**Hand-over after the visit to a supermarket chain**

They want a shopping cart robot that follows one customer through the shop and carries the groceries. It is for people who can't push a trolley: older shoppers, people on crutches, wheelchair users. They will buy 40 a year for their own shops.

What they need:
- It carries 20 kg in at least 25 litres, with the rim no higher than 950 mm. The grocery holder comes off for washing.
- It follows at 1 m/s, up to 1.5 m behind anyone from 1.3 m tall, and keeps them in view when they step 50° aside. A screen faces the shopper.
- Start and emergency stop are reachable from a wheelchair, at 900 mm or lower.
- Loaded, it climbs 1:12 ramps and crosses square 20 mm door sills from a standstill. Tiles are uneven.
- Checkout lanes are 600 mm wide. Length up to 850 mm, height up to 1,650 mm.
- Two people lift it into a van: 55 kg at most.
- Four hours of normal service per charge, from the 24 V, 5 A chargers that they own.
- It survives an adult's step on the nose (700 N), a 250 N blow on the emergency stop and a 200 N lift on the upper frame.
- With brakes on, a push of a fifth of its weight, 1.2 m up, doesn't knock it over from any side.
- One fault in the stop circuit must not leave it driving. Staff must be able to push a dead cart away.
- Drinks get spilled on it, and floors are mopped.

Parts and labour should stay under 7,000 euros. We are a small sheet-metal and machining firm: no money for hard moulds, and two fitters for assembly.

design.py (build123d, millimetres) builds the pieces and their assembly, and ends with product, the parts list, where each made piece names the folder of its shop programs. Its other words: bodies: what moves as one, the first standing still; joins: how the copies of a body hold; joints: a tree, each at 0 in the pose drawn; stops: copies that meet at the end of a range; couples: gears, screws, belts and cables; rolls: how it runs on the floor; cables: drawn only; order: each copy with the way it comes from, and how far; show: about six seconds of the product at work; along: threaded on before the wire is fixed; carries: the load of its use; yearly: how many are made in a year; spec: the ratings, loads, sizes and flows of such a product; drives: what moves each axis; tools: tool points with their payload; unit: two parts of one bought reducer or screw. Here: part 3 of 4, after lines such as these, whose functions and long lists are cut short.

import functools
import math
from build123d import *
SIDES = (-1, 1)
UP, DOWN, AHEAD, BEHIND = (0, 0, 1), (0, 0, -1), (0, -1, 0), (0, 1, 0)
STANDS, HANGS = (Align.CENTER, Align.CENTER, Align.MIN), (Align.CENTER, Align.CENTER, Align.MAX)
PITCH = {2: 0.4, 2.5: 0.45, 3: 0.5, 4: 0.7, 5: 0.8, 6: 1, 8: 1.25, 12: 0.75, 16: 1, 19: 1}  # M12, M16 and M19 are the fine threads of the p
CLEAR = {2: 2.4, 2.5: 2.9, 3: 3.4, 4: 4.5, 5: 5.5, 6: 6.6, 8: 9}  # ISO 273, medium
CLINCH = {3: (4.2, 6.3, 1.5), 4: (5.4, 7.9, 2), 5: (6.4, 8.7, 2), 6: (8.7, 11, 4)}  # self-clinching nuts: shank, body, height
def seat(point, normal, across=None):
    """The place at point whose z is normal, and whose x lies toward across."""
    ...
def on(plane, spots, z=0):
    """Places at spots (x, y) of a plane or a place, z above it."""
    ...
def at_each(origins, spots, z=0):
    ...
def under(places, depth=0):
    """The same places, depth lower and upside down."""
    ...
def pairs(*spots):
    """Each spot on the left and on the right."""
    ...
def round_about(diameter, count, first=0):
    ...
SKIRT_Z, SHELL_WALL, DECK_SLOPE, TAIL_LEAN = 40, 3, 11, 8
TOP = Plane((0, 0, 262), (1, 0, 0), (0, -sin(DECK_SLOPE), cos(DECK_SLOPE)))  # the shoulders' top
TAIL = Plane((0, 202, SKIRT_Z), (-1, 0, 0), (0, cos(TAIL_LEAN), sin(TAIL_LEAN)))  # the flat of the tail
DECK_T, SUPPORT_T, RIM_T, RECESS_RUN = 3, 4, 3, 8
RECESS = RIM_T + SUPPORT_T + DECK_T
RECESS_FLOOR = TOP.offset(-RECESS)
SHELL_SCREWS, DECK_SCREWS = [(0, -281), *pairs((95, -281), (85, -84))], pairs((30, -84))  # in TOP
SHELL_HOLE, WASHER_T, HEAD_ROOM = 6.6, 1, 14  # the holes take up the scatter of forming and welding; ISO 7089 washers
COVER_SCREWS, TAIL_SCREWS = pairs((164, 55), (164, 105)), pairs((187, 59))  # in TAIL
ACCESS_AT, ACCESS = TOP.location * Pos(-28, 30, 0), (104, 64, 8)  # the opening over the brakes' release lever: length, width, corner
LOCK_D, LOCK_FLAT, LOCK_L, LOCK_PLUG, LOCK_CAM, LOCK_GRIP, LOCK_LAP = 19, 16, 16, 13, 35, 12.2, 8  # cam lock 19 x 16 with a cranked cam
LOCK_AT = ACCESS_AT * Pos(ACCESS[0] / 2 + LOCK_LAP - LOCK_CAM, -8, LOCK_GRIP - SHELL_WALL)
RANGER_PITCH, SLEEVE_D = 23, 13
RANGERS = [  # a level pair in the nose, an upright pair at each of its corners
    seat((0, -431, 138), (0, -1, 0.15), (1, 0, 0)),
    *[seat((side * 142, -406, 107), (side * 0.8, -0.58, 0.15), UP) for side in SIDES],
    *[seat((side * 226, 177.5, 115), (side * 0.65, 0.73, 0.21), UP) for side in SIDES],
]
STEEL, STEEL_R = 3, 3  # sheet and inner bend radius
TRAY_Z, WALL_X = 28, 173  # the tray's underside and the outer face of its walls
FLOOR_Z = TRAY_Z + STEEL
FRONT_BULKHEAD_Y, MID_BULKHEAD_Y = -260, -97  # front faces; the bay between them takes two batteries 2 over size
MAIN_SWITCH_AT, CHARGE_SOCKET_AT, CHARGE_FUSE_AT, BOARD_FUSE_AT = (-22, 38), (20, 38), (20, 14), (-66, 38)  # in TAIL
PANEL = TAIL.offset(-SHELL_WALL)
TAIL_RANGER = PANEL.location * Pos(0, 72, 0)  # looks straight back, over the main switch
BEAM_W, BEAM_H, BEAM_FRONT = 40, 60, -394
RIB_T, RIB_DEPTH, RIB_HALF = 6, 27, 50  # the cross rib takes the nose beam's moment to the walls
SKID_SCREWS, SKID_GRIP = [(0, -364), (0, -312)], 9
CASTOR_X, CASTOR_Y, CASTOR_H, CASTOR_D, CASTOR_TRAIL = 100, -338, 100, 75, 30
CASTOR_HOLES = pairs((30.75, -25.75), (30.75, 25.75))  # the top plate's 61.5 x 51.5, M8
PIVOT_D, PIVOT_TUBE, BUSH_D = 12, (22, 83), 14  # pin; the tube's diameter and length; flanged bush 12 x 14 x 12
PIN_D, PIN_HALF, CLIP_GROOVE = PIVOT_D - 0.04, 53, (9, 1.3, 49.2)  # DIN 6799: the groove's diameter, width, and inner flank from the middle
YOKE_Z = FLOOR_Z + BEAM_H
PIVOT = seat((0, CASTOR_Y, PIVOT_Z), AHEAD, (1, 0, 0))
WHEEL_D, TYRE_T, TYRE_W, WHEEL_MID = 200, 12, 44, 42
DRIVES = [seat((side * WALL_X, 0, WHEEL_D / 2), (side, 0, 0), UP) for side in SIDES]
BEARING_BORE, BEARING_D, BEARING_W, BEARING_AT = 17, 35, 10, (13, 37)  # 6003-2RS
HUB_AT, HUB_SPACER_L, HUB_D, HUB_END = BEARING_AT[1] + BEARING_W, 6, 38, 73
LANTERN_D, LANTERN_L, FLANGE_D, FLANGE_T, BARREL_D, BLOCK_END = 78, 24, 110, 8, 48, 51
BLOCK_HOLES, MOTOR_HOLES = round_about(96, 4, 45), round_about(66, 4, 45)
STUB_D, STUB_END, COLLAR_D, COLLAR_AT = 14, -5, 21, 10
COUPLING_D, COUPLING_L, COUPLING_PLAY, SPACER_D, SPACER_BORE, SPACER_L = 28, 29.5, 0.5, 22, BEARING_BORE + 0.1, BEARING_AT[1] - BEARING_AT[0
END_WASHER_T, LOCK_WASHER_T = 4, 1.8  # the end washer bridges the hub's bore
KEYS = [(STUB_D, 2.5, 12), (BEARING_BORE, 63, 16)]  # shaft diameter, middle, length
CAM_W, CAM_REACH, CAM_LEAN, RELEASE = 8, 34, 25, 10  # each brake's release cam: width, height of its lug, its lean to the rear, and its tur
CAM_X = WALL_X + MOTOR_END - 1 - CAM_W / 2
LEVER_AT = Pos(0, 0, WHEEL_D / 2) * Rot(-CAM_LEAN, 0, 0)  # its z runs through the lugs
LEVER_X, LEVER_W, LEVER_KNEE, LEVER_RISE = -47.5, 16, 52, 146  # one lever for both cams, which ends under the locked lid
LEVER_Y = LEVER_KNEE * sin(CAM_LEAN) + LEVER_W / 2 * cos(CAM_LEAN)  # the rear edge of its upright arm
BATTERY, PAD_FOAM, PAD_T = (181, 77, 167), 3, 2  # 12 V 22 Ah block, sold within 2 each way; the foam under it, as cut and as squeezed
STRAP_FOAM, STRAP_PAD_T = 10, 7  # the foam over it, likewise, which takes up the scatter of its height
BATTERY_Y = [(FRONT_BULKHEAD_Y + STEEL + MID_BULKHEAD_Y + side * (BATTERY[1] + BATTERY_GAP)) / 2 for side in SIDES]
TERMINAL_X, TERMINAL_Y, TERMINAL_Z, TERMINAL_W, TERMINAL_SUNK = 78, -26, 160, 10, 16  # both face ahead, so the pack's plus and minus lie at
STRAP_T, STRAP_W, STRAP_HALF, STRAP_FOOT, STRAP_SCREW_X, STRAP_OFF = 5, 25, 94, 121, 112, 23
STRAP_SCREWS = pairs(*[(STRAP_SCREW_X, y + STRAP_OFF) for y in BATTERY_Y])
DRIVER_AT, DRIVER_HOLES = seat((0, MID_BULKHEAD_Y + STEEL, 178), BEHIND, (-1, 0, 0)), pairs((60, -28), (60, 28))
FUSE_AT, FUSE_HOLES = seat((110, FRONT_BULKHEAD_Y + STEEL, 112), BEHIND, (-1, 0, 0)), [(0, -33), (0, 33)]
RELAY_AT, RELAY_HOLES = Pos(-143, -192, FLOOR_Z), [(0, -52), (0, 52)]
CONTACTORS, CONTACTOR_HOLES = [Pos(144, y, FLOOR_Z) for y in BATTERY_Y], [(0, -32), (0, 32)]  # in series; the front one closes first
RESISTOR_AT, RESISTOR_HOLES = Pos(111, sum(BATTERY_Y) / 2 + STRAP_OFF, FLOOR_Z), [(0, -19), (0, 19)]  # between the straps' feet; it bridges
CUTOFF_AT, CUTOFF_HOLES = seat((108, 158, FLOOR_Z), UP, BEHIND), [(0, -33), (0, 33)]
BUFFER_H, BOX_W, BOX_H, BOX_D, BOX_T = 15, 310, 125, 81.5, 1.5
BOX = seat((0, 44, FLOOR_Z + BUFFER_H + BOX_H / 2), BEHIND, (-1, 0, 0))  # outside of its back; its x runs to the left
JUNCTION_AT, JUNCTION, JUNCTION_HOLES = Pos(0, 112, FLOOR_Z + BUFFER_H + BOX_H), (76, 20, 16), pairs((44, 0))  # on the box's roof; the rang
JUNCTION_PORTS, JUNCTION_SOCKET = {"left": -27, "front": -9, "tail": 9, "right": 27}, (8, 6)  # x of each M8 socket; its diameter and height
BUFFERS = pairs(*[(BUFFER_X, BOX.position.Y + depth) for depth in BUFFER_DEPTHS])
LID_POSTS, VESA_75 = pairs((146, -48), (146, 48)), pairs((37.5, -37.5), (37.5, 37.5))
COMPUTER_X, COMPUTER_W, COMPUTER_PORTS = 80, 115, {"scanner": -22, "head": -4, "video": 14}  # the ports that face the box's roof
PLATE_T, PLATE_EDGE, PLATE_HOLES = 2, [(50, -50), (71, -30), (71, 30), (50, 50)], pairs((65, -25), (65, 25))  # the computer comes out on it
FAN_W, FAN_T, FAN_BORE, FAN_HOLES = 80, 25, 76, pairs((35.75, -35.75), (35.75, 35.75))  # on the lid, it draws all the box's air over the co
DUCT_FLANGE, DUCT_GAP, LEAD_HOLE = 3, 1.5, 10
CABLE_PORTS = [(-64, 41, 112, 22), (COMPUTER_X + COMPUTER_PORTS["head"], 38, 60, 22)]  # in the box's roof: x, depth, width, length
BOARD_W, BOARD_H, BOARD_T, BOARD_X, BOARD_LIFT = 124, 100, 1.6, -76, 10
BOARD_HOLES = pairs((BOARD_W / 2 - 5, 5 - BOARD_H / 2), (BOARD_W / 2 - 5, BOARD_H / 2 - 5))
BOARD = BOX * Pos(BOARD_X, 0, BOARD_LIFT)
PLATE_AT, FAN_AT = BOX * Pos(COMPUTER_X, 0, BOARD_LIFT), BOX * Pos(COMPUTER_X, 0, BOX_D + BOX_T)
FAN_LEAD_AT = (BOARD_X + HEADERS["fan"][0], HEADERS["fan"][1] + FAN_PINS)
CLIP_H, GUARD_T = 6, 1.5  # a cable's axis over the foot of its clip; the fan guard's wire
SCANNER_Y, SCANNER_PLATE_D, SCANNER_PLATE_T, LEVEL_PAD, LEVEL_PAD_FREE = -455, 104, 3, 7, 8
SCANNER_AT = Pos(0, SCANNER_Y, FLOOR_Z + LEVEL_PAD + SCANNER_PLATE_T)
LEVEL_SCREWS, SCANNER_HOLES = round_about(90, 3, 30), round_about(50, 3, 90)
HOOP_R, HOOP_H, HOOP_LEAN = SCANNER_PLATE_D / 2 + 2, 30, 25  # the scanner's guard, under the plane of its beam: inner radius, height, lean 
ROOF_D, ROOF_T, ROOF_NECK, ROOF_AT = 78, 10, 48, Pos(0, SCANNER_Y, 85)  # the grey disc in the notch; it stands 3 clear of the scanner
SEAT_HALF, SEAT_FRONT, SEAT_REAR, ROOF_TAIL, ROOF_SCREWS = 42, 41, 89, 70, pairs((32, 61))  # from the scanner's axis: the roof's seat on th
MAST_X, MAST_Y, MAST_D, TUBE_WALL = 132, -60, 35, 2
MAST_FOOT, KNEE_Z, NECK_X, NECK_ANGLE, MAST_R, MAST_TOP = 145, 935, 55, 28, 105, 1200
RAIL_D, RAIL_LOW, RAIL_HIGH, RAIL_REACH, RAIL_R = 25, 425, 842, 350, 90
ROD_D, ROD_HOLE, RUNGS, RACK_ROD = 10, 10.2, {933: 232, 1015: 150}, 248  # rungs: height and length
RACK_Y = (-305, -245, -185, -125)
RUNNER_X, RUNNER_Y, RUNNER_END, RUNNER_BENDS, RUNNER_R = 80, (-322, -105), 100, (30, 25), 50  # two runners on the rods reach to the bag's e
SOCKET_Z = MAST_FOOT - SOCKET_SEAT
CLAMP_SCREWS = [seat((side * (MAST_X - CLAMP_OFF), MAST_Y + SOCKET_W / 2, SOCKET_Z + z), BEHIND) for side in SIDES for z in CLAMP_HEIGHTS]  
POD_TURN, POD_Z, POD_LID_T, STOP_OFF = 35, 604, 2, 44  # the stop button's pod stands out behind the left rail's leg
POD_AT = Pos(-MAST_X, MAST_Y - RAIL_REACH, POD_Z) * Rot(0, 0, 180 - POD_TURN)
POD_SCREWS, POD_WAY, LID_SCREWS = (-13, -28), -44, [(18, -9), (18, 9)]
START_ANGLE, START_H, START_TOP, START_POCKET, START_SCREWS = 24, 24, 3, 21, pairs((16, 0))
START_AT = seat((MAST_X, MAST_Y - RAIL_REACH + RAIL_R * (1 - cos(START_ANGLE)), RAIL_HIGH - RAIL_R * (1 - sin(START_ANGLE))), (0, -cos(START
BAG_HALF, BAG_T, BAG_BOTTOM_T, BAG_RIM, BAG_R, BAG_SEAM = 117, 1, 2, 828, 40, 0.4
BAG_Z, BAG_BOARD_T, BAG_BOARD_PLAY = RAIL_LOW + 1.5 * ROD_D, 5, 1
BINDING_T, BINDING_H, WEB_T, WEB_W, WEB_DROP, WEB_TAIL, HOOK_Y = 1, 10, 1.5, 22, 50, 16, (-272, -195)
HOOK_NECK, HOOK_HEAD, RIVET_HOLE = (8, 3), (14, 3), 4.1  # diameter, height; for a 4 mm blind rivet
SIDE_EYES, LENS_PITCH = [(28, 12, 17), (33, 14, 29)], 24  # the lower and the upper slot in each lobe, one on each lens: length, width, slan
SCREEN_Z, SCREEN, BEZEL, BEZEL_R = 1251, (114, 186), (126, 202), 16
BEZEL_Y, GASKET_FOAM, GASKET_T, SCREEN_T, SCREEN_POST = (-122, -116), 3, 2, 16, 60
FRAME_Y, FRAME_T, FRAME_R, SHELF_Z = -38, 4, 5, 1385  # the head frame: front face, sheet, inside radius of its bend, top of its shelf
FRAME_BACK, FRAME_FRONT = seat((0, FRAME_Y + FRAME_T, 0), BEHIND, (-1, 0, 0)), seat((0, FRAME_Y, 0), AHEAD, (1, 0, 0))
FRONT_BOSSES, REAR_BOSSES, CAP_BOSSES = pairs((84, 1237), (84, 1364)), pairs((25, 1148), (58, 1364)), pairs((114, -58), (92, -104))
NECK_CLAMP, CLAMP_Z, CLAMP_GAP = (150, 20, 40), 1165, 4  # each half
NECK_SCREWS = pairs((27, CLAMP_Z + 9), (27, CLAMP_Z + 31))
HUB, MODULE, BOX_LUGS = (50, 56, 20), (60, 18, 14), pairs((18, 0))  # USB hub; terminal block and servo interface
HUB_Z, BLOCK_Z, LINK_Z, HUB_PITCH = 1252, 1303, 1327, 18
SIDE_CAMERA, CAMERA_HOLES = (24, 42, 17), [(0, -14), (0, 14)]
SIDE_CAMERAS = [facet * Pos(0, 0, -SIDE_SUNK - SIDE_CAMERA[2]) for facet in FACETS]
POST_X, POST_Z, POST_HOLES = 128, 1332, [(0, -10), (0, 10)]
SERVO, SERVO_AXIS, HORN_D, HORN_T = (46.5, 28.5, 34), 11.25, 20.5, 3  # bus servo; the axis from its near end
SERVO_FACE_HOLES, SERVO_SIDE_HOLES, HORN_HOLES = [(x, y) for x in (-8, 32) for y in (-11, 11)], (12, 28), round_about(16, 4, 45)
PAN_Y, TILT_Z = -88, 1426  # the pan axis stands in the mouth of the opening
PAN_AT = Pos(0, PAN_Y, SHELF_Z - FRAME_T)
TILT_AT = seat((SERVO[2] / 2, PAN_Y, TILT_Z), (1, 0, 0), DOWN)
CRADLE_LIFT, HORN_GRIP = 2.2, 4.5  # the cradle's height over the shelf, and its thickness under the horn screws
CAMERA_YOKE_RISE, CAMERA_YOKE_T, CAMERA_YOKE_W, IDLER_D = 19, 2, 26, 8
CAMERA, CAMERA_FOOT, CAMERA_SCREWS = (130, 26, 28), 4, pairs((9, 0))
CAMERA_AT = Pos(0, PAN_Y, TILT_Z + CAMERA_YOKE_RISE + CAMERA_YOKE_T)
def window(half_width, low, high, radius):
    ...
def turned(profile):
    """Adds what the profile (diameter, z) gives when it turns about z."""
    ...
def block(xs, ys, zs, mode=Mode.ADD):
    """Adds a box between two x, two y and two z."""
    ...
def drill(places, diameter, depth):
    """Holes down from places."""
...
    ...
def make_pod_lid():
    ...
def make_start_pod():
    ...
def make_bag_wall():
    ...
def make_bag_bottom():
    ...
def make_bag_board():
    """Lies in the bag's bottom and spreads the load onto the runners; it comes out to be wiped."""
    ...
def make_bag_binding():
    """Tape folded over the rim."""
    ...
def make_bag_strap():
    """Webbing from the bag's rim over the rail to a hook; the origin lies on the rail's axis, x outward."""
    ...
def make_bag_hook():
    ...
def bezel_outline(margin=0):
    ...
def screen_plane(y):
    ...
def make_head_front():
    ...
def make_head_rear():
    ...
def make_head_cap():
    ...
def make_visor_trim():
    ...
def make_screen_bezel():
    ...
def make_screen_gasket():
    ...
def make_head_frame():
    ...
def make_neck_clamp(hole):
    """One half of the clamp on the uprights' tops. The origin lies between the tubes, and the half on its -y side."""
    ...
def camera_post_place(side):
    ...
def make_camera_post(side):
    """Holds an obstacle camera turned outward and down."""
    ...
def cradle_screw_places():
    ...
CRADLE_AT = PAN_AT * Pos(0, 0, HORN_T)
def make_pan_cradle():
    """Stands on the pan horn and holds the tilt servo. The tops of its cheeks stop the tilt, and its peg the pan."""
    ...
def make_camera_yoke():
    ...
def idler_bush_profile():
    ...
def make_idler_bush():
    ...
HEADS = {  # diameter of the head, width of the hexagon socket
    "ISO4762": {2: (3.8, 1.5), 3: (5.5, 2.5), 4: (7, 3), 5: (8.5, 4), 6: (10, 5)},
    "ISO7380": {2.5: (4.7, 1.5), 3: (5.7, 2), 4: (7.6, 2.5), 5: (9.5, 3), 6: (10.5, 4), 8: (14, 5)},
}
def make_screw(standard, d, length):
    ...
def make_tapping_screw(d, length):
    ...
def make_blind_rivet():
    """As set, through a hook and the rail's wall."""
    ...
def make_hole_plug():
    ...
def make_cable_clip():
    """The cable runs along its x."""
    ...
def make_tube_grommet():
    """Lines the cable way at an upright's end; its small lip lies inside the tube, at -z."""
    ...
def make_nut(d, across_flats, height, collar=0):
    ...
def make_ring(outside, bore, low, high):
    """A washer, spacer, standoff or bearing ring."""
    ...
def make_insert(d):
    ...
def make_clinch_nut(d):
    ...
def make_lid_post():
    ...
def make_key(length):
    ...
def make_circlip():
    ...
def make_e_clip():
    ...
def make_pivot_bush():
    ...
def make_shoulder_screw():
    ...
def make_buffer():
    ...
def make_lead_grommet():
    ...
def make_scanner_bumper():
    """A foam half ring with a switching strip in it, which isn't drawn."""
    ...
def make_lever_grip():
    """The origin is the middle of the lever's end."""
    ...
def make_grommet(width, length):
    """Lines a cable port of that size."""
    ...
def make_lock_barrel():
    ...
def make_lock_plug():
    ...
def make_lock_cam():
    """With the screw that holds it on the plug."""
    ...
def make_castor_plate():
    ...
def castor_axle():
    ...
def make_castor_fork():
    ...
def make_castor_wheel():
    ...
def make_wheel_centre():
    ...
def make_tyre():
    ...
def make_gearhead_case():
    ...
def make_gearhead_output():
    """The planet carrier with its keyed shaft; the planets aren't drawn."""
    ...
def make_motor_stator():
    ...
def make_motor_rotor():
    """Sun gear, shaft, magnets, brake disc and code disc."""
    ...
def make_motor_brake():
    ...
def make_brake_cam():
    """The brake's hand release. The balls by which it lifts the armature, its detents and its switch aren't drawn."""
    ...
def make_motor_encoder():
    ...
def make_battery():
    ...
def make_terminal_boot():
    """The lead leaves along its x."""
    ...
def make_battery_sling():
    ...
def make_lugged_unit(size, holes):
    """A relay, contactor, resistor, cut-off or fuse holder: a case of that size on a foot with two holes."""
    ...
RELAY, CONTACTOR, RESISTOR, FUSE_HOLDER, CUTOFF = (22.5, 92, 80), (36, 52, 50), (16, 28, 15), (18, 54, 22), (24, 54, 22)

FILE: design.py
def make_ranger_junction():
    length, width, height = JUNCTION
    with BuildPart() as junction:
        extrude(window(JUNCTION_HOLES[1][0] + 5, -width / 2, width / 2, 3), 3)
        extrude(window(length / 2, -width / 2, width / 2, 2), height)
        with Locations(*[(x, 0, height) for x in JUNCTION_PORTS.values()]):
            Cylinder(JUNCTION_SOCKET[0] / 2, JUNCTION_SOCKET[1], align=STANDS)
        drill(on(Plane.XY, JUNCTION_HOLES, 3), CLEAR[3], 3)
    return junction.part


def make_motor_driver():
    with BuildPart() as driver:
        extrude(window(66, -34, 34, 4), 3)
        extrude(window(53, -34, 34, 3), 20)
        block((-50, 50), (-30, -14), (20, 25))  # terminals: motor, supply, motor
        block((-30, 30), (2, 12), (20, 25))  # sockets: encoder, serial link, encoder
        drill(on(Plane.XY, DRIVER_HOLES, 3), CLEAR[3], 3)
    return driver.part


def make_main_switch():  # its knob is drawn fixed
    with BuildPart() as switch:
        extrude(window(24, -17, 17, 4), -30)
        Cylinder(11, 8, align=STANDS)
        block((-3, 3), (-10, 10), (8, 16))  # the knob
        drill(on(Plane.XY, pairs((19, 0))), 4, 8)
    return switch.part


def make_charge_socket():
    with BuildPart() as socket:
        turned([(0, -12), (10, -12), (10, -7.5), (16, -7.5), (16, -2.5), (19, -2.5), (19, 0), (16, 0), (16, 11.5), (13.2, 11.5), (13.2, 2), (11, 2), (11, 10), (0, 10)])
        drill(on(Plane.XY, round_about(6, 3, 90), 10), 2, 8)  # the live contacts lie deep in the insulator
    return socket.part


def make_panel_fuse():
    with BuildPart() as holder:
        turned([(0, -30), (4, -30), (4, -26), (10.5, -26), (10.5, -10), (12, -10), (12, 0), (15, 0), (15, 3), (12.5, 3), (12.5, 8), (0, 8)])
    return holder.part


def make_computer():
    with BuildPart() as computer:
        extrude(window(COMPUTER_W / 2, -COMPUTER_W / 2, COMPUTER_W / 2, 10), 46)
        with BuildSketch(Plane.XY.offset(46)):
            with GridLocations(7, 0, 13, 1):
                Rectangle(3.5, 96)  # cooling fins
        extrude(amount=-5, mode=Mode.SUBTRACT)
        drill(under(on(Plane.XY, VESA_75)), 4, 7)
    return computer.part


def make_fan():  # its rotor is drawn fixed
    with BuildPart() as fan:
        extrude(window(FAN_W / 2, -FAN_W / 2, FAN_W / 2, 4), FAN_T)
        drill([Pos(0, 0, FAN_T)], FAN_BORE, FAN_T)
        drill(on(Plane.XY, FAN_HOLES, FAN_T), 4.3, FAN_T)
        with Locations((0, 0, FAN_T)):
            Cylinder(17, FAN_T - 2, align=HANGS)
            with PolarLocations(27.5, 4, 45):
                Box(23, 3, 3, align=HANGS)  # struts
        with Locations((0, 0, 11)):
            with PolarLocations(26, 7):
                Box(20, 16, 1, rotation=(50, 0, 0))  # blades
    return fan.part


def make_fan_guard():
    with BuildPart() as guard:
        with BuildSketch():
            for radius in (12, 20, 28, 36):
                add(Circle(radius + GUARD_T, mode=Mode.PRIVATE) - Circle(radius, mode=Mode.PRIVATE))
            with PolarLocations(30, 4, 45):
                Rectangle(35, GUARD_T)
            with Locations(*FAN_HOLES):
                Circle(3.8)
                Circle(2.2, mode=Mode.SUBTRACT)
        extrude(amount=GUARD_T)
    return guard.part


def make_scanner_base():
    with BuildPart() as base:
        turned([(0, 0), (76, 0), (76, 18), (72, 20), (66, 20), (66, 30), (0, 30)])
        drill(under(on(Plane.XY, SCANNER_HOLES)), 3, 7)
    return base.part


def make_scanner_top():
    with BuildPart() as top:
        turned([(0, 30), (72, 30), (72, 41), (0, 41)])
        fillet(top.edges().group_by(Axis.Z)[-1], 6)
    return top.part


def make_ranger():
    with BuildPart() as ranger:
        block((-19, 19), (-8, 8), (-11.5, -8))
        with Locations(*on(Plane.XY, pairs((RANGER_PITCH / 2, 0)), -0.5)):
            Cylinder(5, 7.5, align=HANGS)
    return ranger.part


def make_ranger_sleeve():
    with BuildPart() as sleeve:
        turned([(9.7, -8), (15, -8), (15, -3.5), (SLEEVE_D + 0.4, -3.5), (SLEEVE_D + 0.4, 0), (SLEEVE_D + 1.5, 0), (SLEEVE_D - 0.4, 1.2), (9.7, 1.2)])
    return sleeve.part


def make_stop_body():
    with BuildPart() as body:
        turned([(0, -9.5), (16, -9.5), (16, 0), (20, 0), (20, 4), (18, 5), (13.4, 5), (13.4, 0), (0, 0)])
    return body.part


def make_stop_head():
    with BuildPart() as head:
        turned([(0, 4.2), (13.1, 4.2), (13.1, 13), (30, 13), (30, 27), (0, 27)])
        fillet(head.edges().group_by(Axis.Z)[-1], 7)
    return head.part


def make_stop_contacts():
    with BuildPart() as contacts:
        extrude(Plane.XY.offset(-9.5) * window(10, -10, 10, 2), -6)
        for side in SIDES:
            block((side * 0.15, side * 8.65), (-8.9, 8.9), (-28, -15.5))
            for y in (-6.7, 6.7):
                block((side * 3, side * 5.8), (y - 0.25, y + 0.25), (-34, -28))
    return contacts.part


def make_start_body():
    with BuildPart() as body:
        turned([(0, -18), (10.5, -18), (10.5, -12), (12, -12), (12, 0), (14, 0), (14, 1), (13, 1.5), (9.2, 1.5), (9.2, -3), (0, -3)])
        for side in SIDES:
            block((side * 2.3, side * 2.7), (-1.2, 1.2), (-23, -18))
    return body.part


def make_start_button():
    with BuildPart() as button:
        turned([(0, -1.5), (9, -1.5), (9, 3.5), (0, 3.5)])
        fillet(button.edges().group_by(Axis.Z)[-1], 1.2)
    return button.part


def make_screen_case():
    """Its z points to the viewer, from the glass."""
    with BuildPart() as case:
        extrude(bezel_outline(), -9)
        extrude(window(48, -48, 48, 8), -SCREEN_T)
        extrude(window(SCREEN[0] / 2 + 1.2, -SCREEN[1] / 2 - 1.2, SCREEN[1] / 2 + 1.2, 11.2), -2, mode=Mode.SUBTRACT)  # the glass is bonded in, with room round its edge
        drill(under(on(Plane.XY, VESA_75), SCREEN_T), 4, 10)  # VESA 75
    return case.part


def make_screen_glass():
    with BuildPart() as glass:
        extrude(window(SCREEN[0] / 2, -SCREEN[1] / 2, SCREEN[1] / 2, 10), -2)
    return glass.part


def make_head_module(width, height, thickness):
    """The USB hub, the terminal block or the servo interface."""
    with BuildPart() as module:
        extrude(window(width / 2, -height / 2, height / 2, 3), thickness)
        drill(under(on(Plane.XY, BOX_LUGS)), 3, 6)
    return module.part

def make_side_camera():
    width, height, depth = SIDE_CAMERA
    with BuildPart() as camera:
        extrude(window(width / 2, -height / 2, height / 2, 5), depth)
        drill(on(Plane.XY, [(0, side * LENS_PITCH / 2) for side in SIDES], depth), 9, 0.5)  # lenses
        drill(under(on(Plane.XY, CAMERA_HOLES)), 3, 6)
    return camera.part


LENSES = (-33, 11, 33)


def make_tracking_camera():
    width, depth, height = CAMERA
    with BuildPart() as camera:
        extrude(Plane.XZ * window(width / 2, CAMERA_FOOT, CAMERA_FOOT + height, 10), depth / 2, both=True)
        block((-16, 16), (-9, 9), (0, CAMERA_FOOT))
        drill(lens_places(), 10, 1.5)
        drill(under(on(Plane.XY, CAMERA_SCREWS)), 3, 6)
    return camera.part


def lens_places():
    return [seat((x, -CAMERA[1] / 2, CAMERA_FOOT + CAMERA[2] / 2), AHEAD) for x in LENSES]


def make_lens():
    with BuildPart() as lens:
        turned([(0, -1.5), (10, -1.5), (10, -0.5), (0, -0.5)])
    return lens.part


def servo_holes():
    """Place, size and depth of each thread in a servo's case."""
    sides = [seat((drop, side * SERVO[1] / 2, -SERVO[2] / 2), (0, side, 0)) for side in SIDES for drop in SERVO_SIDE_HOLES]
    return [(place, 2.5, 5) for place in on(Plane.XY, SERVO_FACE_HOLES) + sides] + [(under([Pos(0, 0, 0)], SERVO[2])[0], 3, 7)]


def make_servo_case():
    length, width, height = SERVO
    with BuildPart() as case:
        extrude(Pos(length / 2 - SERVO_AXIS, 0) * window(length / 2, -width / 2, width / 2, 1), -height)
        drill([Pos(0, 0, 0)], HORN_D + 0.5, 1)
        drill([Pos(0, 0, 0)], 8.2, 10)
        for place, diameter, depth in servo_holes():
            drill([place], diameter, depth)
    return case.part


def make_servo_horn():
    with BuildPart() as horn:
        turned([(0, -9.8), (8, -9.8), (8, -0.8), (HORN_D, -0.8), (HORN_D, HORN_T), (0, HORN_T)])
        drill(on(Plane.XY, HORN_HOLES, HORN_T), 2, HORN_T + 0.8)
    return horn.part


# Where each copy stands

HERE = [Pos(0, 0, 0)]
CASTORS = [Pos(side * CASTOR_X, CASTOR_Y, CASTOR_H) for side in SIDES]
ROLLERS = [roller_place(side) for side in SIDES]
BATTERIES = [Pos(0, y, FLOOR_Z + PAD_T) for y in BATTERY_Y]
STRAPS = [battery * Pos(0, STRAP_OFF, 0) for battery in BATTERIES]
HOOP_AT = Pos(0, SCANNER_Y, FLOOR_Z + HOOP_H / 2)
STOP_AT = POD_AT * Pos(STOP_OFF, 0, POD_LID_T)
SCREEN_AT = screen_plane(BEZEL_Y[1] + GASKET_T).location
CHARGE_AT = on(PANEL, [CHARGE_SOCKET_AT], -STEEL)[0]
FUSE_CAPS = on(PANEL, [CHARGE_FUSE_AT, BOARD_FUSE_AT])
POSTS = [camera_post_place(side) for side in SIDES]
HOOKS = hook_places(-1) + hook_places(1)
RIB_AT = Pos(0, FRONT_BULKHEAD_Y, YOKE_Z)
WASHERS = on(RECESS_FLOOR, SHELL_SCREWS) + on(TAIL, TAIL_SCREWS) + on(RECESS_FLOOR, DECK_SCREWS, RECESS)
BEAM_CLIPS, SCANNER_LEAD_Z, BUMPER_LEAD_Z = (-312, -348), 72, 55
HEAD_LEAD_Y = FRAME_Y + FRAME_T + CLIP_H
SHELL_CLIPS = under(on(RECESS_FLOOR, [(50, -362), (100, -320), (131, -215), (142, -135)]) + on(TOP, [(182, -72)]), SHELL_WALL)  # the front rangers' lead stays in the shell
CLIPS = {  # cable clips, by the piece that they stick to
    "Tray": [seat((x, 20, FLOOR_Z), UP, BEHIND) for x in (8, 36)],
    "Nose beam": [seat((-BEAM_W / 2, y, z), (-1, 0, 0), BEHIND) for z in (SCANNER_LEAD_Z, BUMPER_LEAD_Z) for y in BEAM_CLIPS],
    "Cross rib": on(RIB_AT, pairs((70, -10)), RIB_T) + under(on(RIB_AT, [(-70, -10)])),
    "Base shell": [place * Rot(0, 0, turn) for place, turn in zip(SHELL_CLIPS, (-30, -50, -90, -90, -90))],
    "Head frame": [seat((x, FRAME_Y + FRAME_T, z), BEHIND, UP) for x, z in ((0, 1314), (-36, 1350))],
}
BOTH_WAYS = [PIVOT, PIVOT * Rot(180, 0, 0)]


def along_drives(*stations):
    return [drive * Pos(0, 0, z) for drive in DRIVES for z in stations]


SCREWS = {  # standard, size, length, places; those that go into metal without a lock nut get medium thread locker
    "Block screw": ("ISO4762", 6, 16, at_each(DRIVES, BLOCK_HOLES, FLANGE_T)),
    "Motor screw": ("ISO4762", 4, 16, under(at_each(DRIVES, MOTOR_HOLES), LANTERN_L + 6)),
    "Wheel screw": ("ISO7380", 6, 20, along_drives(HUB_END + END_WASHER_T + LOCK_WASHER_T)),
    "Socket screw": ("ISO7380", 6, 16, [place for side in SIDES for place in socket_screw_places(side)]),
    "Clamp screw": ("ISO4762", 6, 45, CLAMP_SCREWS),
    "Castor screw": ("ISO7380", 8, 16, under(at_each(CASTORS, CASTOR_HOLES), 2.5)),
    "Levelling screw": ("ISO7380", 4, 16, on(SCANNER_AT, LEVEL_SCREWS)),
    "Scanner screw": ("ISO7380", 3, 8, under(on(SCANNER_AT, SCANNER_HOLES), SCANNER_PLATE_T)),
    "Unit screw": ("ISO7380", 3, 6, on(DRIVER_AT, DRIVER_HOLES, 3) + on(FUSE_AT, FUSE_HOLES, 3) + lifted(floor_unit_places(), 3)),
    "Junction screw": ("ISO7380", 3, 6, on(JUNCTION_AT, JUNCTION_HOLES, 3)),
    "Roof screw": ("ISO7380", 6, 20, on(ROOF_AT, ROOF_SCREWS, ROOF_T)),
    "Skid screw": ("ISO4762", 5, 16, under(on(Plane.XY, SKID_SCREWS, TRAY_Z), SKID_GRIP)),
    "Lever screw": ("ISO7380", 4, 10, on(LEVER_AT, pairs((CAM_X, 0)), CAM_REACH + STEEL)),
    "Switch screw": ("ISO7380", 4, 8, main_switch_screw_places()),
    "Buffer screw": ("ISO7380", 4, 5, lifted(floor_places(BUFFERS), BUFFER_H + BOX_T)),
    "Box screw": ("ISO7380", 4, 6, under(floor_places(BUFFERS), STEEL)),
    "Computer screw": ("ISO7380", 4, 6, under(on(PLATE_AT, VESA_75))),
    "Plate screw": ("ISO7380", 3, 6, on(PLATE_AT, PLATE_HOLES, PLATE_T)),
    "Board screw": ("ISO7380", 3, 6, on(BOARD, BOARD_HOLES, BOARD_T)),
    "Fan screw": ("ISO4762", 4, 40, on(DUCT_AT, FAN_HOLES, DUCT_FLANGE)),
    "Post screw": ("ISO7380", 4, 8, under(on(BOX, LID_POSTS))),
    "Lid screw": ("ISO7380", 4, 8, on(BOX, LID_POSTS, BOX_D + BOX_T)),
    "Strap screw": ("ISO4762", 5, 16, lifted(floor_places(STRAP_SCREWS), STRAP_T)),
    "Shell screw": ("ISO7380", 5, 10, lifted(WASHERS[:-2], WASHER_T)),
    "Deck screw": ("ISO7380", 5, 20, lifted(WASHERS[-2:], WASHER_T)),
    "Cover screw": ("ISO7380", 4, 10, on(TAIL, COVER_SCREWS, 0.8)),
    "Stop pod screw": ("ISO4762", 4, 10, pod_screw_places(math.sqrt((RAIL_D / 2 - TUBE_WALL) ** 2 - (HEADS["ISO4762"][4][0] / 2) ** 2))),  # the heads lie inside the rail
    "Pod lid screw": ("ISO7380", 3, 6, on(POD_AT, LID_SCREWS, POD_LID_T)),
    "Neck screw": ("ISO4762", 6, 45, on(FRAME_BACK, NECK_SCREWS)),
    "Screen screw": ("ISO4762", 4, 70, on(FRAME_BACK * Pos(0, SCREEN_Z, 0), VESA_75)),
    "Module screw": ("ISO7380", 3, 8, at_each([FRAME_BACK * Pos(0, z, 0) for z in (HUB_Z, BLOCK_Z, LINK_Z)], BOX_LUGS)),
    "Camera post screw": ("ISO7380", 3, 10, on(FRAME_BACK, pairs(*[(POST_X, POST_Z + z) for _, z in POST_HOLES]))),
    "Side camera screw": ("ISO7380", 3, 8, under(at_each(SIDE_CAMERAS, CAMERA_HOLES), 4)),
    "Head front screw": ("ISO7380", 4, 10, on(FRAME_BACK, FRONT_BOSSES)),
    "Head rear screw": ("ISO7380", 3, 10, on(FRAME_BACK, REAR_BOSSES, 3)),
    "Cap screw": ("ISO7380", 4, 10, under(on(Plane.XY, CAP_BOSSES, SHELF_Z), FRAME_T)),
    "Pan servo screw": ("ISO7380", 2.5, 8, on(PAN_AT, SERVO_FACE_HOLES, FRAME_T)),
    "Pan horn screw": ("ISO4762", 2, 8, on(CRADLE_AT, HORN_HOLES, HORN_GRIP)),
    "Cradle screw": ("ISO7380", 2.5, 6, cradle_screw_places()),
    "Tilt horn screw": ("ISO4762", 2, 5, on(TILT_AT, HORN_HOLES, HORN_T + CAMERA_YOKE_T)),
    "Idler screw": ("ISO7380", 3, 12, under([TILT_AT], SERVO[2] + idler_bush_profile()[-1][1])),
    "Camera screw": ("ISO7380", 3, 6, under(on(CAMERA_AT, CAMERA_SCREWS), CAMERA_YOKE_T)),
}
PLACES = {
    **{name: screw[3] for name, screw in SCREWS.items()},
    **dict.fromkeys(("Tray", "Front bulkhead", "Mid bulkhead", "Rear panel", "Skid", "Base shell", "Service cover", "Head frame", "Head front", "Head rear", "Head cap", "Visor trim"), HERE),
    **dict.fromkeys(("Bearing block", "Wheel shaft", "Wheel centre", "Tyre", "Gearhead case", "Gearhead output", "Motor stator", "Motor rotor", "Motor brake", "Motor encoder"), DRIVES),
    **dict.fromkeys(("Bearing inner ring", "Bearing outer ring"), along_drives(*BEARING_AT)),
    **dict.fromkeys(("Castor plate", "Castor fork"), CASTORS),
    **dict.fromkeys(("Scanner plate", "Scanner base", "Scanner top"), [SCANNER_AT]),
    **dict.fromkeys(("Stop button body", "Stop button head", "Stop button contacts", "Stop button nut"), [STOP_AT]),
    **dict.fromkeys(("Start button body", "Start button cap"), lifted([START_AT], START_H)),
    "Start button nut": lifted([START_AT], START_H - START_TOP - 3),
    **dict.fromkeys(("Screen case", "Screen glass"), [SCREEN_AT]),
    "Screen gasket": lifted([SCREEN_AT], GASKET_T - GASKET_FOAM),
    **dict.fromkeys(("Servo case", "Servo horn"), [PAN_AT, TILT_AT]),
    **{f"{hand} {piece}": [mast_place(side)] for side, hand in zip(SIDES, ("Left", "Right")) for piece in ("upright", "rail")},
    **{f"{hand} socket": [mast_place(side) * Pos(0, 0, SOCKET_Z)] for side, hand in zip(SIDES, ("Left", "Right"))},
    "Nose beam": [BEAM_AT],
    "Cross rib": [RIB_AT],
    **dict.fromkeys(("Scanner guard", "Scanner bumper"), [HOOP_AT]),
    **dict.fromkeys(("Roof seat", "Scanner roof"), [ROOF_AT]),
    **dict.fromkeys(("Access lid", "Access gasket"), [ACCESS_AT]),
    **dict.fromkeys(("Lock barrel", "Lock plug", "Lock cam"), [LOCK_AT]),
    "Lock nut": lifted([LOCK_AT], SHELL_WALL + GASKET_T - LOCK_GRIP - 3),
    "Strap nut": under(floor_places(STRAP_SCREWS), STEEL),
    "Levelling nut": under(floor_places(LEVEL_SCREWS, SCANNER_AT), STEEL),
    "Front flange nut": under(flange_places(FRONT_BULKHEAD_Y), STEEL),
    "Mid flange nut": under(flange_places(MID_BULKHEAD_Y), STEEL),
    "Tail nut": under(on(PANEL, TAIL_SCREWS), STEEL),
    "Cover nut": under(on(PANEL, COVER_SCREWS), STEEL),
    "Shell washer": WASHERS[:-2],
    "Deck washer": WASHERS[-2:],
    "Cover washer": on(TAIL, COVER_SCREWS),
    "Cable clip": [place for places in CLIPS.values() for place in places],
    "Socket grommet": under(on(Plane.XY, pairs((MAST_X, MAST_Y)), MAST_FOOT)),
    "Neck grommet": on(Plane.XY, pairs((NECK_X, MAST_Y)), MAST_TOP),
    "Pivot yoke": [Pos(0, CASTOR_Y, YOKE_Z)],
    "Rocker": [Pos(0, CASTOR_Y, CASTOR_H)],
    "Pivot tube": lifted([PIVOT], -PIVOT_TUBE[1] / 2),
    "Pivot bush": lifted(BOTH_WAYS, PIVOT_TUBE[1] / 2),
    "Pivot pin": [PIVOT],
    "Pivot clip": [PIVOT * Pos(0, 0, z) for z in (CLIP_GROOVE[2] + 0.1, -CLIP_GROOVE[2] - 1.2)],
    "Castor wheel": [castor * castor_axle() for castor in CASTORS],
    "Castor nut": at_each(CASTORS, CASTOR_HOLES, STEEL),
    "Roller": lifted(ROLLERS, 0.2),
    "Roller screw": ROLLERS,
    "Roller nut": under(ROLLERS, STEEL),
    "Block nut": under(at_each(DRIVES, BLOCK_HOLES), STEEL),
    "Bearing spacer": along_drives(BEARING_AT[0] + BEARING_W),
    "Circlip": along_drives(HUB_AT),
    "Hub spacer": along_drives(HUB_AT),
    "Brake cam": [drive * Pos(0, 0, CAM_X - WALL_X) * Rot(0, 0, -side * CAM_LEAN) for side, drive in zip(SIDES, DRIVES)],
    "Release lever": [LEVER_AT],
    "Lever grip": [Pos(LEVER_X, LEVER_Y - LEVER_W / 2, WHEEL_D / 2 + LEVER_RISE)],
    "Coupling": along_drives(COLLAR_AT - COUPLING_L - COUPLING_PLAY / 2),
    "Coupling key": [drive * key_place(*KEYS[0][:2]) for drive in DRIVES],
    "Wheel key": [drive * key_place(*KEYS[1][:2]) for drive in DRIVES],
    "Wheel washer": along_drives(HUB_END),
    "Wheel lock washer": along_drives(HUB_END + END_WASHER_T),
    "Levelling pad": floor_places(LEVEL_SCREWS, SCANNER_AT),
    "Motor driver": [DRIVER_AT],
    "Fuse holder": [FUSE_AT],
    "Safety relay": [RELAY_AT],
    "Contactor": CONTACTORS,
    "Precharge resistor": [RESISTOR_AT],
    "Battery cut-off": [CUTOFF_AT],
    "Main switch": on(PANEL, [MAIN_SWITCH_AT], -STEEL),
    "Charge socket": [CHARGE_AT],
    "Charge socket nut": lifted([CHARGE_AT], STEEL),
    "Charge fuse": FUSE_CAPS[:1],
    "Charge fuse nut": under(FUSE_CAPS[:1], STEEL),
    "Board fuse": FUSE_CAPS[1:],
    "Board fuse nut": under(FUSE_CAPS[1:], STEEL),
    **dict.fromkeys(("Battery", "Battery sling"), BATTERIES),
    "Terminal boot": [battery * seat((side * TERMINAL_X, TERMINAL_Y, BATTERY[2] - TERMINAL_SUNK), UP, (side, 0, 0)) for battery in BATTERIES for side in SIDES],
    "Strap pad": under(lifted(STRAPS, BATTERY[2] + STRAP_PAD_T)),
    "Battery pad": at_each(BATTERIES, [(0, side * STRAP_OFF) for side in SIDES], -PAD_T),
    "Battery strap": lifted(STRAPS, -PAD_T),
    "Electronics box": [BOX],
    "Box lid": lifted([BOX], BOX_D),
    "Lid post": on(BOX, LID_POSTS, BOX_T),
    "Buffer": floor_places(BUFFERS),
    "Computer plate": [PLATE_AT],
    "Plate standoff": on(PLATE_AT, PLATE_HOLES, -BOARD_LIFT),
    "Computer": lifted([PLATE_AT], PLATE_T),
    "Control board": [BOARD],
    "Board standoff": on(BOARD, BOARD_HOLES, -BOARD_LIFT),
    "Fan": [FAN_AT],
    "Fan duct": [DUCT_AT],
    "Fan guard": under([FAN_AT], BOX_T),
    "Fan nut": under(on(FAN_AT, FAN_HOLES), BOX_T + GUARD_T),
    "Lid grommet": on(BOX, [FAN_LEAD_AT], BOX_D),
    **{name: [BOX * seat((x, BOX_H / 2, depth), BEHIND, (1, 0, 0))] for name, (x, depth, _, _) in zip(("Board grommet", "Computer grommet"), CABLE_PORTS)},
    "Ranger": RANGERS,
    "Ranger sleeve": transducer_places(),
    "Tail ranger": [TAIL_RANGER],
    "Tail ranger sleeve": transducer_places([TAIL_RANGER]),
    "Ranger junction": [JUNCTION_AT],
    "Junction nut": under(on(JUNCTION_AT, JUNCTION_HOLES), BOX_T),
    **dict.fromkeys(("Hatch rim", "Cover tongue"), [RECESS_FLOOR.location]),
    "Deck support": [RECESS_FLOOR.offset(RIM_T).location],
    "Deck": [TOP.offset(-DECK_T).location],
    **{name: [Pos(0, MAST_Y, z)] for name, z in zip(("Lower rung", "Upper rung"), RUNGS)},
    "Rack rod": [Pos(0, y, RAIL_LOW) for y in RACK_Y],
    "Rack runner": [Pos(side * RUNNER_X, 0, RAIL_LOW + ROD_D) * Rot(0, 90 - 90 * side, 0) for side in SIDES],
    "Stop pod": [POD_AT],
    "Stop pod insert": [POD_AT * seat((RAIL_D / 2 + 1, 0, z), (-1, 0, 0)) for z in POD_SCREWS],
    "Pod lid": [POD_AT],
    "Pod lid insert": on(POD_AT, LID_SCREWS),
    "Start pod screw": on(START_AT, START_SCREWS, START_H - 4),
    "Hole plug": pod_screw_places(-RAIL_D / 2),
    "Hook rivet": lifted(HOOKS, HOOK_NECK[1] + HOOK_HEAD[1]),
    "Start pod": [START_AT],
    "Bag bottom": [Pos(0, 0, BAG_Z)],
    **dict.fromkeys(("Bag wall", "Bag board"), [Pos(0, 0, BAG_Z + BAG_BOTTOM_T)]),
    "Bag binding": [Pos(0, 0, BAG_RIM)],
    "Bag strap": [Pos(side * MAST_X, y, RAIL_HIGH) * Rot(0, 0, 90 - 90 * side) for side in SIDES for y in HOOK_Y],
    "Bag hook": HOOKS,
    "Front neck clamp": [Pos(0, MAST_Y, CLAMP_Z)],
    "Rear neck clamp": [Pos(0, MAST_Y, CLAMP_Z) * Rot(0, 0, 180)],
    "Frame nut": on(FRAME_FRONT, REAR_BOSSES),
    "Head front insert": under(on(FRAME_FRONT, FRONT_BOSSES)),
    "Cap insert": under(on(Plane.XY, CAP_BOSSES, SHELF_Z)),
    "Camera post insert": under(at_each(POSTS, POST_HOLES)),
    "Screen bezel": [screen_plane(BEZEL_Y[1]).location],
    "Screen spacer": on(FRAME_FRONT * Pos(0, SCREEN_Z, 0), VESA_75),
    "USB hub": on(FRAME_FRONT, [(0, HUB_Z)]),
    "Terminal block": on(FRAME_FRONT, [(0, BLOCK_Z)]),
    "Servo interface": on(FRAME_FRONT, [(0, LINK_Z)]),
    "Left camera post": POSTS[:1],
    "Right camera post": POSTS[1:],
    "Side camera": SIDE_CAMERAS,
    "Pan cradle": [CRADLE_AT],
    "Camera yoke": [Pos(0, PAN_Y, TILT_Z)],
    "Idler bush": under([TILT_AT], SERVO[2]),
    "Tracking camera": [CAMERA_AT],
    "Camera lens": [CAMERA_AT * place for place in lens_places()],
}


def copies(name, piece):
    return [place * piece for place in PLACES[name]]


def screws(name):
    return copies(name, make_screw(*SCREWS[name][:3]))


if __name__ == "__main__":
    assembly = Compound(children=[
        *copies("Tray", make_tray()),  # Tray
        *copies("Front bulkhead", make_front_bulkhead()),  # Front bulkhead
        *copies("Mid bulkhead", make_mid_bulkhead()),  # Mid bulkhead
        *copies("Rear panel", make_rear_panel()),  # Rear panel
        *copies("Nose beam", make_nose_beam()),  # Nose beam
        *copies("Cross rib", make_cross_rib()),  # Cross rib
        *copies("Scanner guard", make_scanner_guard()),  # Scanner guard
        *copies("Scanner bumper", make_scanner_bumper()),  # Scanner bumper
        *copies("Roof seat", make_roof_seat()),  # Roof seat
        *copies("Scanner roof", make_scanner_roof()),  # Scanner roof
        *copies("Skid", make_skid()),  # Skid
        *copies("Strap nut", make_clinch_nut(5)),  # Strap nut
        *copies("Levelling nut", make_clinch_nut(4)),  # Levelling nut
        *copies("Front flange nut", make_clinch_nut(5)),  # Front flange nut
        *copies("Mid flange nut", make_clinch_nut(5)),  # Mid flange nut
        *copies("Tail nut", make_clinch_nut(5)),  # Tail nut
        *copies("Cover nut", make_clinch_nut(4)),  # Cover nut
        *copies("Cable clip", make_cable_clip()),  # Cable clip
        *copies("Pivot yoke", make_pivot_yoke()),  # Pivot yoke
        *copies("Rocker", make_rocker()),  # Rocker
        *copies("Pivot tube", make_pivot_tube()),  # Pivot tube
        *copies("Pivot bush", make_pivot_bush()),  # Pivot bush
        *copies("Pivot pin", make_pivot_pin()),  # Pivot pin
        *copies("Pivot clip", make_e_clip()),  # Pivot clip
        *copies("Castor plate", make_castor_plate()),  # Castor plate
        *copies("Castor fork", make_castor_fork()),  # Castor fork
        *copies("Castor wheel", make_castor_wheel()),  # Castor wheel
        *copies("Castor nut", make_nut(8, 13, 6.8, 2.4)),  # Castor nut
        *copies("Roller", make_roller()),  # Roller
        *copies("Roller screw", make_shoulder_screw()),  # Roller screw
        *copies("Roller nut", make_nut(6, 10, 5.2, 1.8)),  # Roller nut
        *copies("Block nut", make_clinch_nut(6)),  # Block nut
        *copies("Bearing block", make_bearing_block()),  # Bearing block
        *copies("Wheel shaft", make_wheel_shaft()),  # Wheel shaft
        *copies("Bearing inner ring", make_ring(22.8, BEARING_BORE, 0, BEARING_W)),  # Bearing inner ring
        *copies("Bearing outer ring", make_ring(BEARING_D, 23.2, 0, BEARING_W)),  # Bearing outer ring
        *copies("Bearing spacer", make_spacer(SPACER_L)),  # Bearing spacer
        *copies("Hub spacer", make_spacer(HUB_SPACER_L)),  # Hub spacer
        *copies("Circlip", make_circlip()),  # Circlip
        *copies("Coupling", make_coupling()),  # Coupling
        *copies("Coupling key", make_key(KEYS[0][2])),  # Coupling key
        *copies("Wheel key", make_key(KEYS[1][2])),  # Wheel key
        *copies("Gearhead case", make_gearhead_case()),  # Gearhead case
        *copies("Gearhead output", make_gearhead_output()),  # Gearhead output
        *copies("Motor stator", make_motor_stator()),  # Motor stator
        *copies("Motor rotor", make_motor_rotor()),  # Motor rotor
        *copies("Motor brake", make_motor_brake()),  # Motor brake
        *copies("Motor encoder", make_motor_encoder()),  # Motor encoder
        *copies("Brake cam", make_brake_cam()),  # Brake cam
        *copies("Release lever", make_release_lever()),  # Release lever
        *copies("Lever grip", make_lever_grip()),  # Lever grip
        *copies("Wheel centre", make_wheel_centre()),  # Wheel centre
        *copies("Tyre", make_tyre()),  # Tyre
        *copies("Wheel washer", make_ring(25, 6.4, 0, END_WASHER_T)),  # Wheel washer
        *copies("Wheel lock washer", make_ring(10.8, 6.5, 0, LOCK_WASHER_T)),  # Wheel lock washer
        *copies("Socket grommet", make_tube_grommet()),  # Socket grommet
        *copies("Left socket", make_socket(-1)),  # Left socket
        *copies("Right socket", make_socket(1)),  # Right socket
        *copies("Scanner plate", make_scanner_plate()),  # Scanner plate
        *copies("Levelling pad", make_ring(12, CLEAR[4], 0, LEVEL_PAD_FREE)),  # Levelling pad
        *copies("Scanner base", make_scanner_base()),  # Scanner base
        *copies("Scanner top", make_scanner_top()),  # Scanner top
        *copies("Motor driver", make_motor_driver()),  # Motor driver
        *copies("Fuse holder", make_lugged_unit(FUSE_HOLDER, FUSE_HOLES)),  # Fuse holder
        *copies("Safety relay", make_lugged_unit(RELAY, RELAY_HOLES)),  # Safety relay
        *copies("Contactor", make_lugged_unit(CONTACTOR, CONTACTOR_HOLES)),  # Contactor
        *copies("Precharge resistor", make_lugged_unit(RESISTOR, RESISTOR_HOLES)),  # Precharge resistor
        *copies("Battery cut-off", make_lugged_unit(CUTOFF, CUTOFF_HOLES)),  # Battery cut-off
        *copies("Main switch", make_main_switch()),  # Main switch
        *copies("Charge socket", make_charge_socket()),  # Charge socket
        *copies("Charge socket nut", make_nut(16, 18, 2)),  # Charge socket nut
        *copies("Charge fuse", make_panel_fuse()),  # Charge fuse
        *copies("Charge fuse nut", make_nut(12, 14, 3)),  # Charge fuse nut
        *copies("Board fuse", make_panel_fuse()),  # Board fuse
        *copies("Board fuse nut", make_nut(12, 14, 3)),  # Board fuse nut
        *copies("Strap pad", make_strap_pad()),  # Strap pad
        *copies("Battery pad", make_battery_pad()),  # Battery pad
        *copies("Battery", make_battery()),  # Battery
        *copies("Battery sling", make_battery_sling()),  # Battery sling
        *copies("Terminal boot", make_terminal_boot()),  # Terminal boot
        *copies("Battery strap", make_battery_strap()),  # Battery strap
        *copies("Electronics box", make_electronics_box()),  # Electronics box
        *copies("Box lid", make_box_lid()),  # Box lid
        *copies("Lid post", make_lid_post()),  # Lid post
        *copies("Buffer", make_buffer()),  # Buffer
        *copies("Computer", make_computer()),  # Computer
        *copies("Computer plate", make_computer_plate()),  # Computer plate
        *copies("Plate standoff", make_ring(CLINCH[3][0], 3, 0, BOARD_LIFT)),  # Plate standoff
        *copies("Control board", make_control_board()),  # Control board
        *copies("Board standoff", make_ring(CLINCH[3][0], 3, 0, BOARD_LIFT)),  # Board standoff
        *copies("Fan", make_fan()),  # Fan
        *copies("Fan nut", make_nut(4, 7, 3.2, 1.8)),  # Fan nut
        *copies("Fan guard", make_fan_guard()),  # Fan guard

        *copies("Fan duct", make_fan_duct()),  # Fan duct
        *copies("Lid grommet", make_lead_grommet()),  # Lid grommet
        *copies("Board grommet", make_grommet(*CABLE_PORTS[0][2:])),  # Board grommet
        *copies("Computer grommet", make_grommet(*CABLE_PORTS[1][2:])),  # Computer grommet
        *copies("Base shell", make_base_shell()),  # Base shell
        *copies("Hatch rim", make_hatch_rim()),  # Hatch rim
        *copies("Shell washer", make_ring(10, 5.3, 0, WASHER_T)),  # Shell washer
        *copies("Deck washer", make_ring(10, 5.3, 0, WASHER_T)),  # Deck washer
        *copies("Ranger", make_ranger()),  # Ranger
        *copies("Ranger sleeve", make_ranger_sleeve()),  # Ranger sleeve
        *copies("Tail ranger", make_ranger()),  # Tail ranger
        *copies("Tail ranger sleeve", make_ranger_sleeve()),  # Tail ranger sleeve
        *copies("Ranger junction", make_ranger_junction()),  # Ranger junction
        *copies("Junction nut", make_clinch_nut(3)),  # Junction nut
        *copies("Deck support", make_deck_support()),  # Deck support
        *copies("Deck", make_deck()),  # Deck
        *copies("Service cover", make_service_cover()),  # Service cover
        *copies("Cover tongue", make_cover_tongue()),  # Cover tongue
        *copies("Access gasket", make_access_gasket()),  # Access gasket
        *copies("Access lid", make_access_lid()),  # Access lid
        *copies("Lock barrel", make_lock_barrel()),  # Lock barrel
        *copies("Lock plug", make_lock_plug()),  # Lock plug
        *copies("Lock cam", make_lock_cam()),  # Lock cam
        *copies("Lock nut", make_nut(LOCK_D, 22, 3)),  # Lock nut
        *copies("Cover washer", make_ring(9, 4.3, 0, 0.8)),  # Cover washer
        *copies("Left upright", make_upright(-1)),  # Left upright
        *copies("Right upright", make_upright(1)),  # Right upright
        *copies("Left rail", make_side_rail(-1)),  # Left rail
        *copies("Right rail", make_side_rail(1)),  # Right rail
        *copies("Lower rung", make_rod(max(RUNGS.values()))),  # Lower rung
        *copies("Upper rung", make_rod(min(RUNGS.values()))),  # Upper rung
        *copies("Rack rod", make_rod(RACK_ROD)),  # Rack rod
        *copies("Rack runner", make_rack_runner()),  # Rack runner
        *copies("Stop pod", make_stop_pod()),  # Stop pod
        *copies("Stop pod insert", make_insert(4)),  # Stop pod insert
        *copies("Hole plug", make_hole_plug()),  # Hole plug
        *copies("Pod lid", make_pod_lid()),  # Pod lid
        *copies("Pod lid insert", make_insert(3)),  # Pod lid insert
        *screws("Pod lid screw"),  # Pod lid screw
        *copies("Stop button body", make_stop_body()),  # Stop button body
        *copies("Stop button head", make_stop_head()),  # Stop button head
        *copies("Stop button nut", make_ring(20, 16, -POD_LID_T - 4, -POD_LID_T)),  # Stop button nut
        *copies("Stop button contacts", make_stop_contacts()),  # Stop button contacts
        *copies("Start pod", make_start_pod()),  # Start pod
        *copies("Start button body", make_start_body()),  # Start button body
        *copies("Start button nut", make_nut(12, 14, 3)),  # Start button nut
        *copies("Start button cap", make_start_button()),  # Start button cap
        *copies("Bag bottom", make_bag_bottom()),  # Bag bottom
        *copies("Bag wall", make_bag_wall()),  # Bag wall
        *copies("Bag board", make_bag_board()),  # Bag board
        *copies("Bag binding", make_bag_binding()),  # Bag binding
        *copies("Bag strap", make_bag_strap()),  # Bag strap
        *copies("Bag hook", make_bag_hook()),  # Bag hook
        *copies("Head frame", make_head_frame()),  # Head frame
        *copies("Frame nut", make_clinch_nut(3)),  # Frame nut
        *copies("Front neck clamp", make_neck_clamp(6)),  # Front neck clamp
        *copies("Rear neck clamp", make_neck_clamp(CLEAR[6])),  # Rear neck clamp
        *copies("Neck grommet", make_tube_grommet()),  # Neck grommet
        *copies("Head front", make_head_front()),  # Head front
        *copies("Head front insert", make_insert(4)),  # Head front insert
        *copies("Head rear", make_head_rear()),  # Head rear
        *copies("Head cap", make_head_cap()),  # Head cap
        *copies("Cap insert", make_insert(4)),  # Cap insert
        *copies("Visor trim", make_visor_trim()),  # Visor trim
        *copies("Screen bezel", make_screen_bezel()),  # Screen bezel
        *copies("Screen gasket", make_screen_gasket()),  # Screen gasket
        *copies("Screen case", make_screen_case()),  # Screen case
        *copies("Screen glass", make_screen_glass()),  # Screen glass
        *copies("Screen spacer", make_ring(8, 4.3, 0, SCREEN_POST)),  # Screen spacer
        *copies("USB hub", make_head_module(*HUB)),  # USB hub
        *copies("Terminal block", make_head_module(*MODULE)),  # Terminal block
        *copies("Servo interface", make_head_module(*MODULE)),  # Servo interface
        *copies("Left camera post", make_camera_post(-1)),  # Left camera post
        *copies("Right camera post", make_camera_post(1)),  # Right camera post
        *copies("Camera post insert", make_insert(3)),  # Camera post insert
        *copies("Side camera", make_side_camera()),  # Side camera
        *copies("Servo case", make_servo_case()),  # Servo case
        *copies("Servo horn", make_servo_horn()),  # Servo horn
        *copies("Pan cradle", make_pan_cradle()),  # Pan cradle
        *copies("Camera yoke", make_camera_yoke()),  # Camera yoke
        *copies("Idler bush", make_idler_bush()),  # Idler bush
        *copies("Tracking camera", make_tracking_camera()),  # Tracking camera
        *copies("Camera lens", make_lens()),  # Camera lens
        *screws("Block screw"),  # Block screw
        *screws("Motor screw"),  # Motor screw
        *screws("Wheel screw"),  # Wheel screw
        *screws("Socket screw"),  # Socket screw
        *screws("Clamp screw"),  # Clamp screw
        *screws("Castor screw"),  # Castor screw
        *screws("Levelling screw"),  # Levelling screw
        *screws("Scanner screw"),  # Scanner screw
        *screws("Unit screw"),  # Unit screw
        *screws("Junction screw"),  # Junction screw
        *screws("Roof screw"),  # Roof screw
        *screws("Skid screw"),  # Skid screw
        *screws("Lever screw"),  # Lever screw
        *screws("Switch screw"),  # Switch screw
        *screws("Buffer screw"),  # Buffer screw
        *screws("Box screw"),  # Box screw
        *screws("Computer screw"),  # Computer screw
        *screws("Plate screw"),  # Plate screw
        *screws("Board screw"),  # Board screw
        *screws("Fan screw"),  # Fan screw
        *screws("Post screw"),  # Post screw
        *screws("Lid screw"),  # Lid screw
        *screws("Strap screw"),  # Strap screw
        *screws("Shell screw"),  # Shell screw
        *screws("Deck screw"),  # Deck screw
        *screws("Cover screw"),  # Cover screw
        *screws("Stop pod screw"),  # Stop pod screw
        *copies("Start pod screw", make_tapping_screw(2.9, 13)),  # Start pod screw
        *copies("Hook rivet", make_blind_rivet()),  # Hook rivet
        *screws("Neck screw"),  # Neck screw
        *screws("Screen screw"),  # Screen screw
        *screws("Module screw"),  # Module screw
        *screws("Camera post screw"),  # Camera post screw
        *screws("Side camera screw"),  # Side camera screw
        *screws("Head front screw"),  # Head front screw
        *screws("Head rear screw"),  # Head rear screw
        *screws("Cap screw"),  # Cap screw
        *screws("Pan servo screw"),  # Pan servo screw
        *screws("Pan horn screw"),  # Pan horn screw
        *screws("Cradle screw"),  # Cradle screw
        *screws("Tilt horn screw"),  # Tilt horn screw
        *screws("Idler screw"),  # Idler screw
        *screws("Camera screw"),  # Camera screw
    ])


# The product

WHITE, BLACK, RED = "#f2f2f0 paint", "#1c1c1e paint", "#c81e1e plastic"
S235, AL5052, AL6061, TUBE_ALLOY, ACETAL = "mild steel S235", "aluminium 5052-H32", "aluminium 6061-T6", "aluminium 6061-T4", "acetal (POM)"
MADE = {  # material, finish
    **dict.fromkeys(("Tray", "Front bulkhead", "Mid bulkhead", "Rear panel", "Nose beam", "Cross rib", "Pivot yoke", "Rocker", "Pivot tube", "Battery strap", "Scanner guard", "Roof seat", "Release lever"), (S235, BLACK)),
    **dict.fromkeys(("Pivot pin", "Wheel shaft"), ("steel C45", "steel")),
    **dict.fromkeys(("Bearing spacer", "Hub spacer", "Coupling"), ("steel C45", "blackened steel")),
    **dict.fromkeys(("Bearing block", "Left socket", "Right socket", "Front neck clamp", "Rear neck clamp"), (AL6061, "aluminium")),
    **dict.fromkeys(("Electronics box", "Box lid", "Computer plate", "Deck support", "Camera yoke"), (AL5052, "aluminium")),
    **dict.fromkeys(("Scanner plate", "Head frame"), (AL5052, BLACK)),
    **dict.fromkeys(("Left upright", "Right upright", "Left rail", "Right rail"), (TUBE_ALLOY, WHITE)),
    **dict.fromkeys(("Lower rung", "Upper rung", "Rack rod", "Rack runner"), (AL6061, WHITE)),
    **dict.fromkeys(("Roller", "Bag hook", "Idler bush"), (ACETAL, "white plastic")),
    **dict.fromkeys(("Base shell", "Service cover", "Hatch rim", "Cover tongue"), ("ABS", "#f2f2f0 plastic")),
    **dict.fromkeys(("Head front", "Head rear", "Head cap", "Stop pod", "Start pod", "Access lid"), ("PA12", WHITE)),
    **dict.fromkeys(("Left camera post", "Right camera post", "Pan cradle"), ("PA12", BLACK)),
    **dict.fromkeys(("Battery pad", "Strap pad", "Screen gasket", "Access gasket"), ("foam", "black foam")),
    **dict.fromkeys(("Bag wall", "Bag bottom"), ("fabric", "#3f8f2a fabric")),
    "Pod lid": (AL5052, WHITE),
    "Scanner roof": (AL5052, "#a8acb0 paint"),
    "Fan duct": ("PA12", "white plastic"),
    "Skid": ("PA12", "black plastic"),
    "Bag board": ("PP", "#d8dcd2 plastic"),
    "Bag strap": ("fabric", "#1d4a1c fabric"),
    "Visor trim": ("PA12", "#c0303a paint"),
    "Screen bezel": ("PA12", "#8c3038 paint"),
    "Deck": ("acrylic", RED),
    "Control board": ("FR4", "green plastic"),
}


def thread(place, d, depth, male=False):
    return {"male": male, "d": d, "pitch": PITCH[d], "from": tuple(place.position), "to": tuple((place * Pos(0, 0, -depth)).position)}


def unit(name, finish, material, grams, threads=(), **more):
    return {"bought": name, "finish": finish, "material": material, "grams": grams, **({"threads": list(threads)} if threads else {}), **more}


FURTHER = {
    **dict.fromkeys(("Head front", "Head rear", "Head cap"), {"inside": BLACK}),
    "Bag wall": {"inside": "#d8dcd2 fabric"},
}
GEARMOTOR = "brushless motor 24 V 100 W 3000 rpm with planetary stage 25:1, spring brake 24 V 0.5 N m with detented hand release and its switch, encoder 500 lines"
CASTOR = "swivel castor with polyurethane wheel 75 x 25, 100 high, four-hole plate, 75 kg"
DRIVE_WHEEL = "drive wheel 200 x 44, polyurethane on dished aluminium centre, bore 17 with keyway, 150 kg"
SCANNER = "laser scanner 360 degrees, 25 m, USB, 5 V 0.5 A"
STOP_BUTTON = "emergency stop button 16 mm, 30 mm head, twist release, 2 NC"
START_BUTTON = "push button M12 x 0.75 with red cap, 1 NO, 24 V 2 A"
CHARGE_SOCKET = "charging socket M16 x 1, keyed, 3 sunk female contacts, 7 A, with nut"
CHARGE_FUSE = "panel fuse holder M12 with nut, fuse 5 x 20 T 6.3 A"
BOARD_FUSE = "panel fuse holder M12 with nut, fuse 5 x 20 T 8 A"
CAM_LOCK = "cam lock 19 x 16, cam 35 cranked 4 toward the door, 2 keys, keyed alike"
TOUCHSCREEN = "touchscreen monitor 8.4 inch, HDMI and USB, 12 V 0.5 A, VESA 75"
BUS_SERVO = "bus servo 12 V, 258:1, 1.5 N m stall, absolute encoder"
DEPTH_CAMERA = "depth camera 130 x 26 x 28, USB 3, 5 V 0.7 A"
BOUGHT = {
    **{name: {"bought": f"{standard} M{d}x{length}"} for name, (standard, d, length, _) in SCREWS.items()},
    **dict.fromkeys(("Stop pod insert", "Head front insert", "Cap insert"), {"bought": "INSERT M4x8"}),
    **dict.fromkeys(("Bearing inner ring", "Bearing outer ring"), {"bought": "BEARING 6003"}),
    **dict.fromkeys(("Camera post insert", "Pod lid insert"), {"bought": "INSERT M3x6"}),
    "Start pod screw": {"bought": "TAPPING 2.9x13"},
    **dict.fromkeys(("Strap nut", "Front flange nut", "Mid flange nut", "Tail nut"), {"bought": "CLINCH M5"}),
    **dict.fromkeys(("Levelling nut", "Cover nut"), {"bought": "CLINCH M4"}),
    **dict.fromkeys(("Shell washer", "Deck washer"), {"bought": "ISO7089 M5"}),
    "Cover washer": {"bought": "ISO7089 M4"},
    **dict.fromkeys(("Socket grommet", "Neck grommet"), unit("rubber grommet for a 28 mm hole, 28 x 23, 5 mm panel", "black rubber", "rubber", 2.3)),
    "Hook rivet": unit("blind rivet 4 x 12, dome, aluminium, grip 6.5 to 8.5", "aluminium", "aluminium", 0.9, set=True),
    "Hole plug": unit("hole plug 8 mm, flat head 11, panel 0.8 to 2.5", "white plastic", "PA6", 0.3, flexible=True),
    "Cable clip": unit("self-adhesive cable clip 16 x 16, for leads of 2.5 to 4 mm", "black plastic", "PA6", 0.8),
    "Wheel lock washer": unit("wedge-lock washer pair M6, 10.8 x 1.8", "zinc steel", "steel", 0.8),
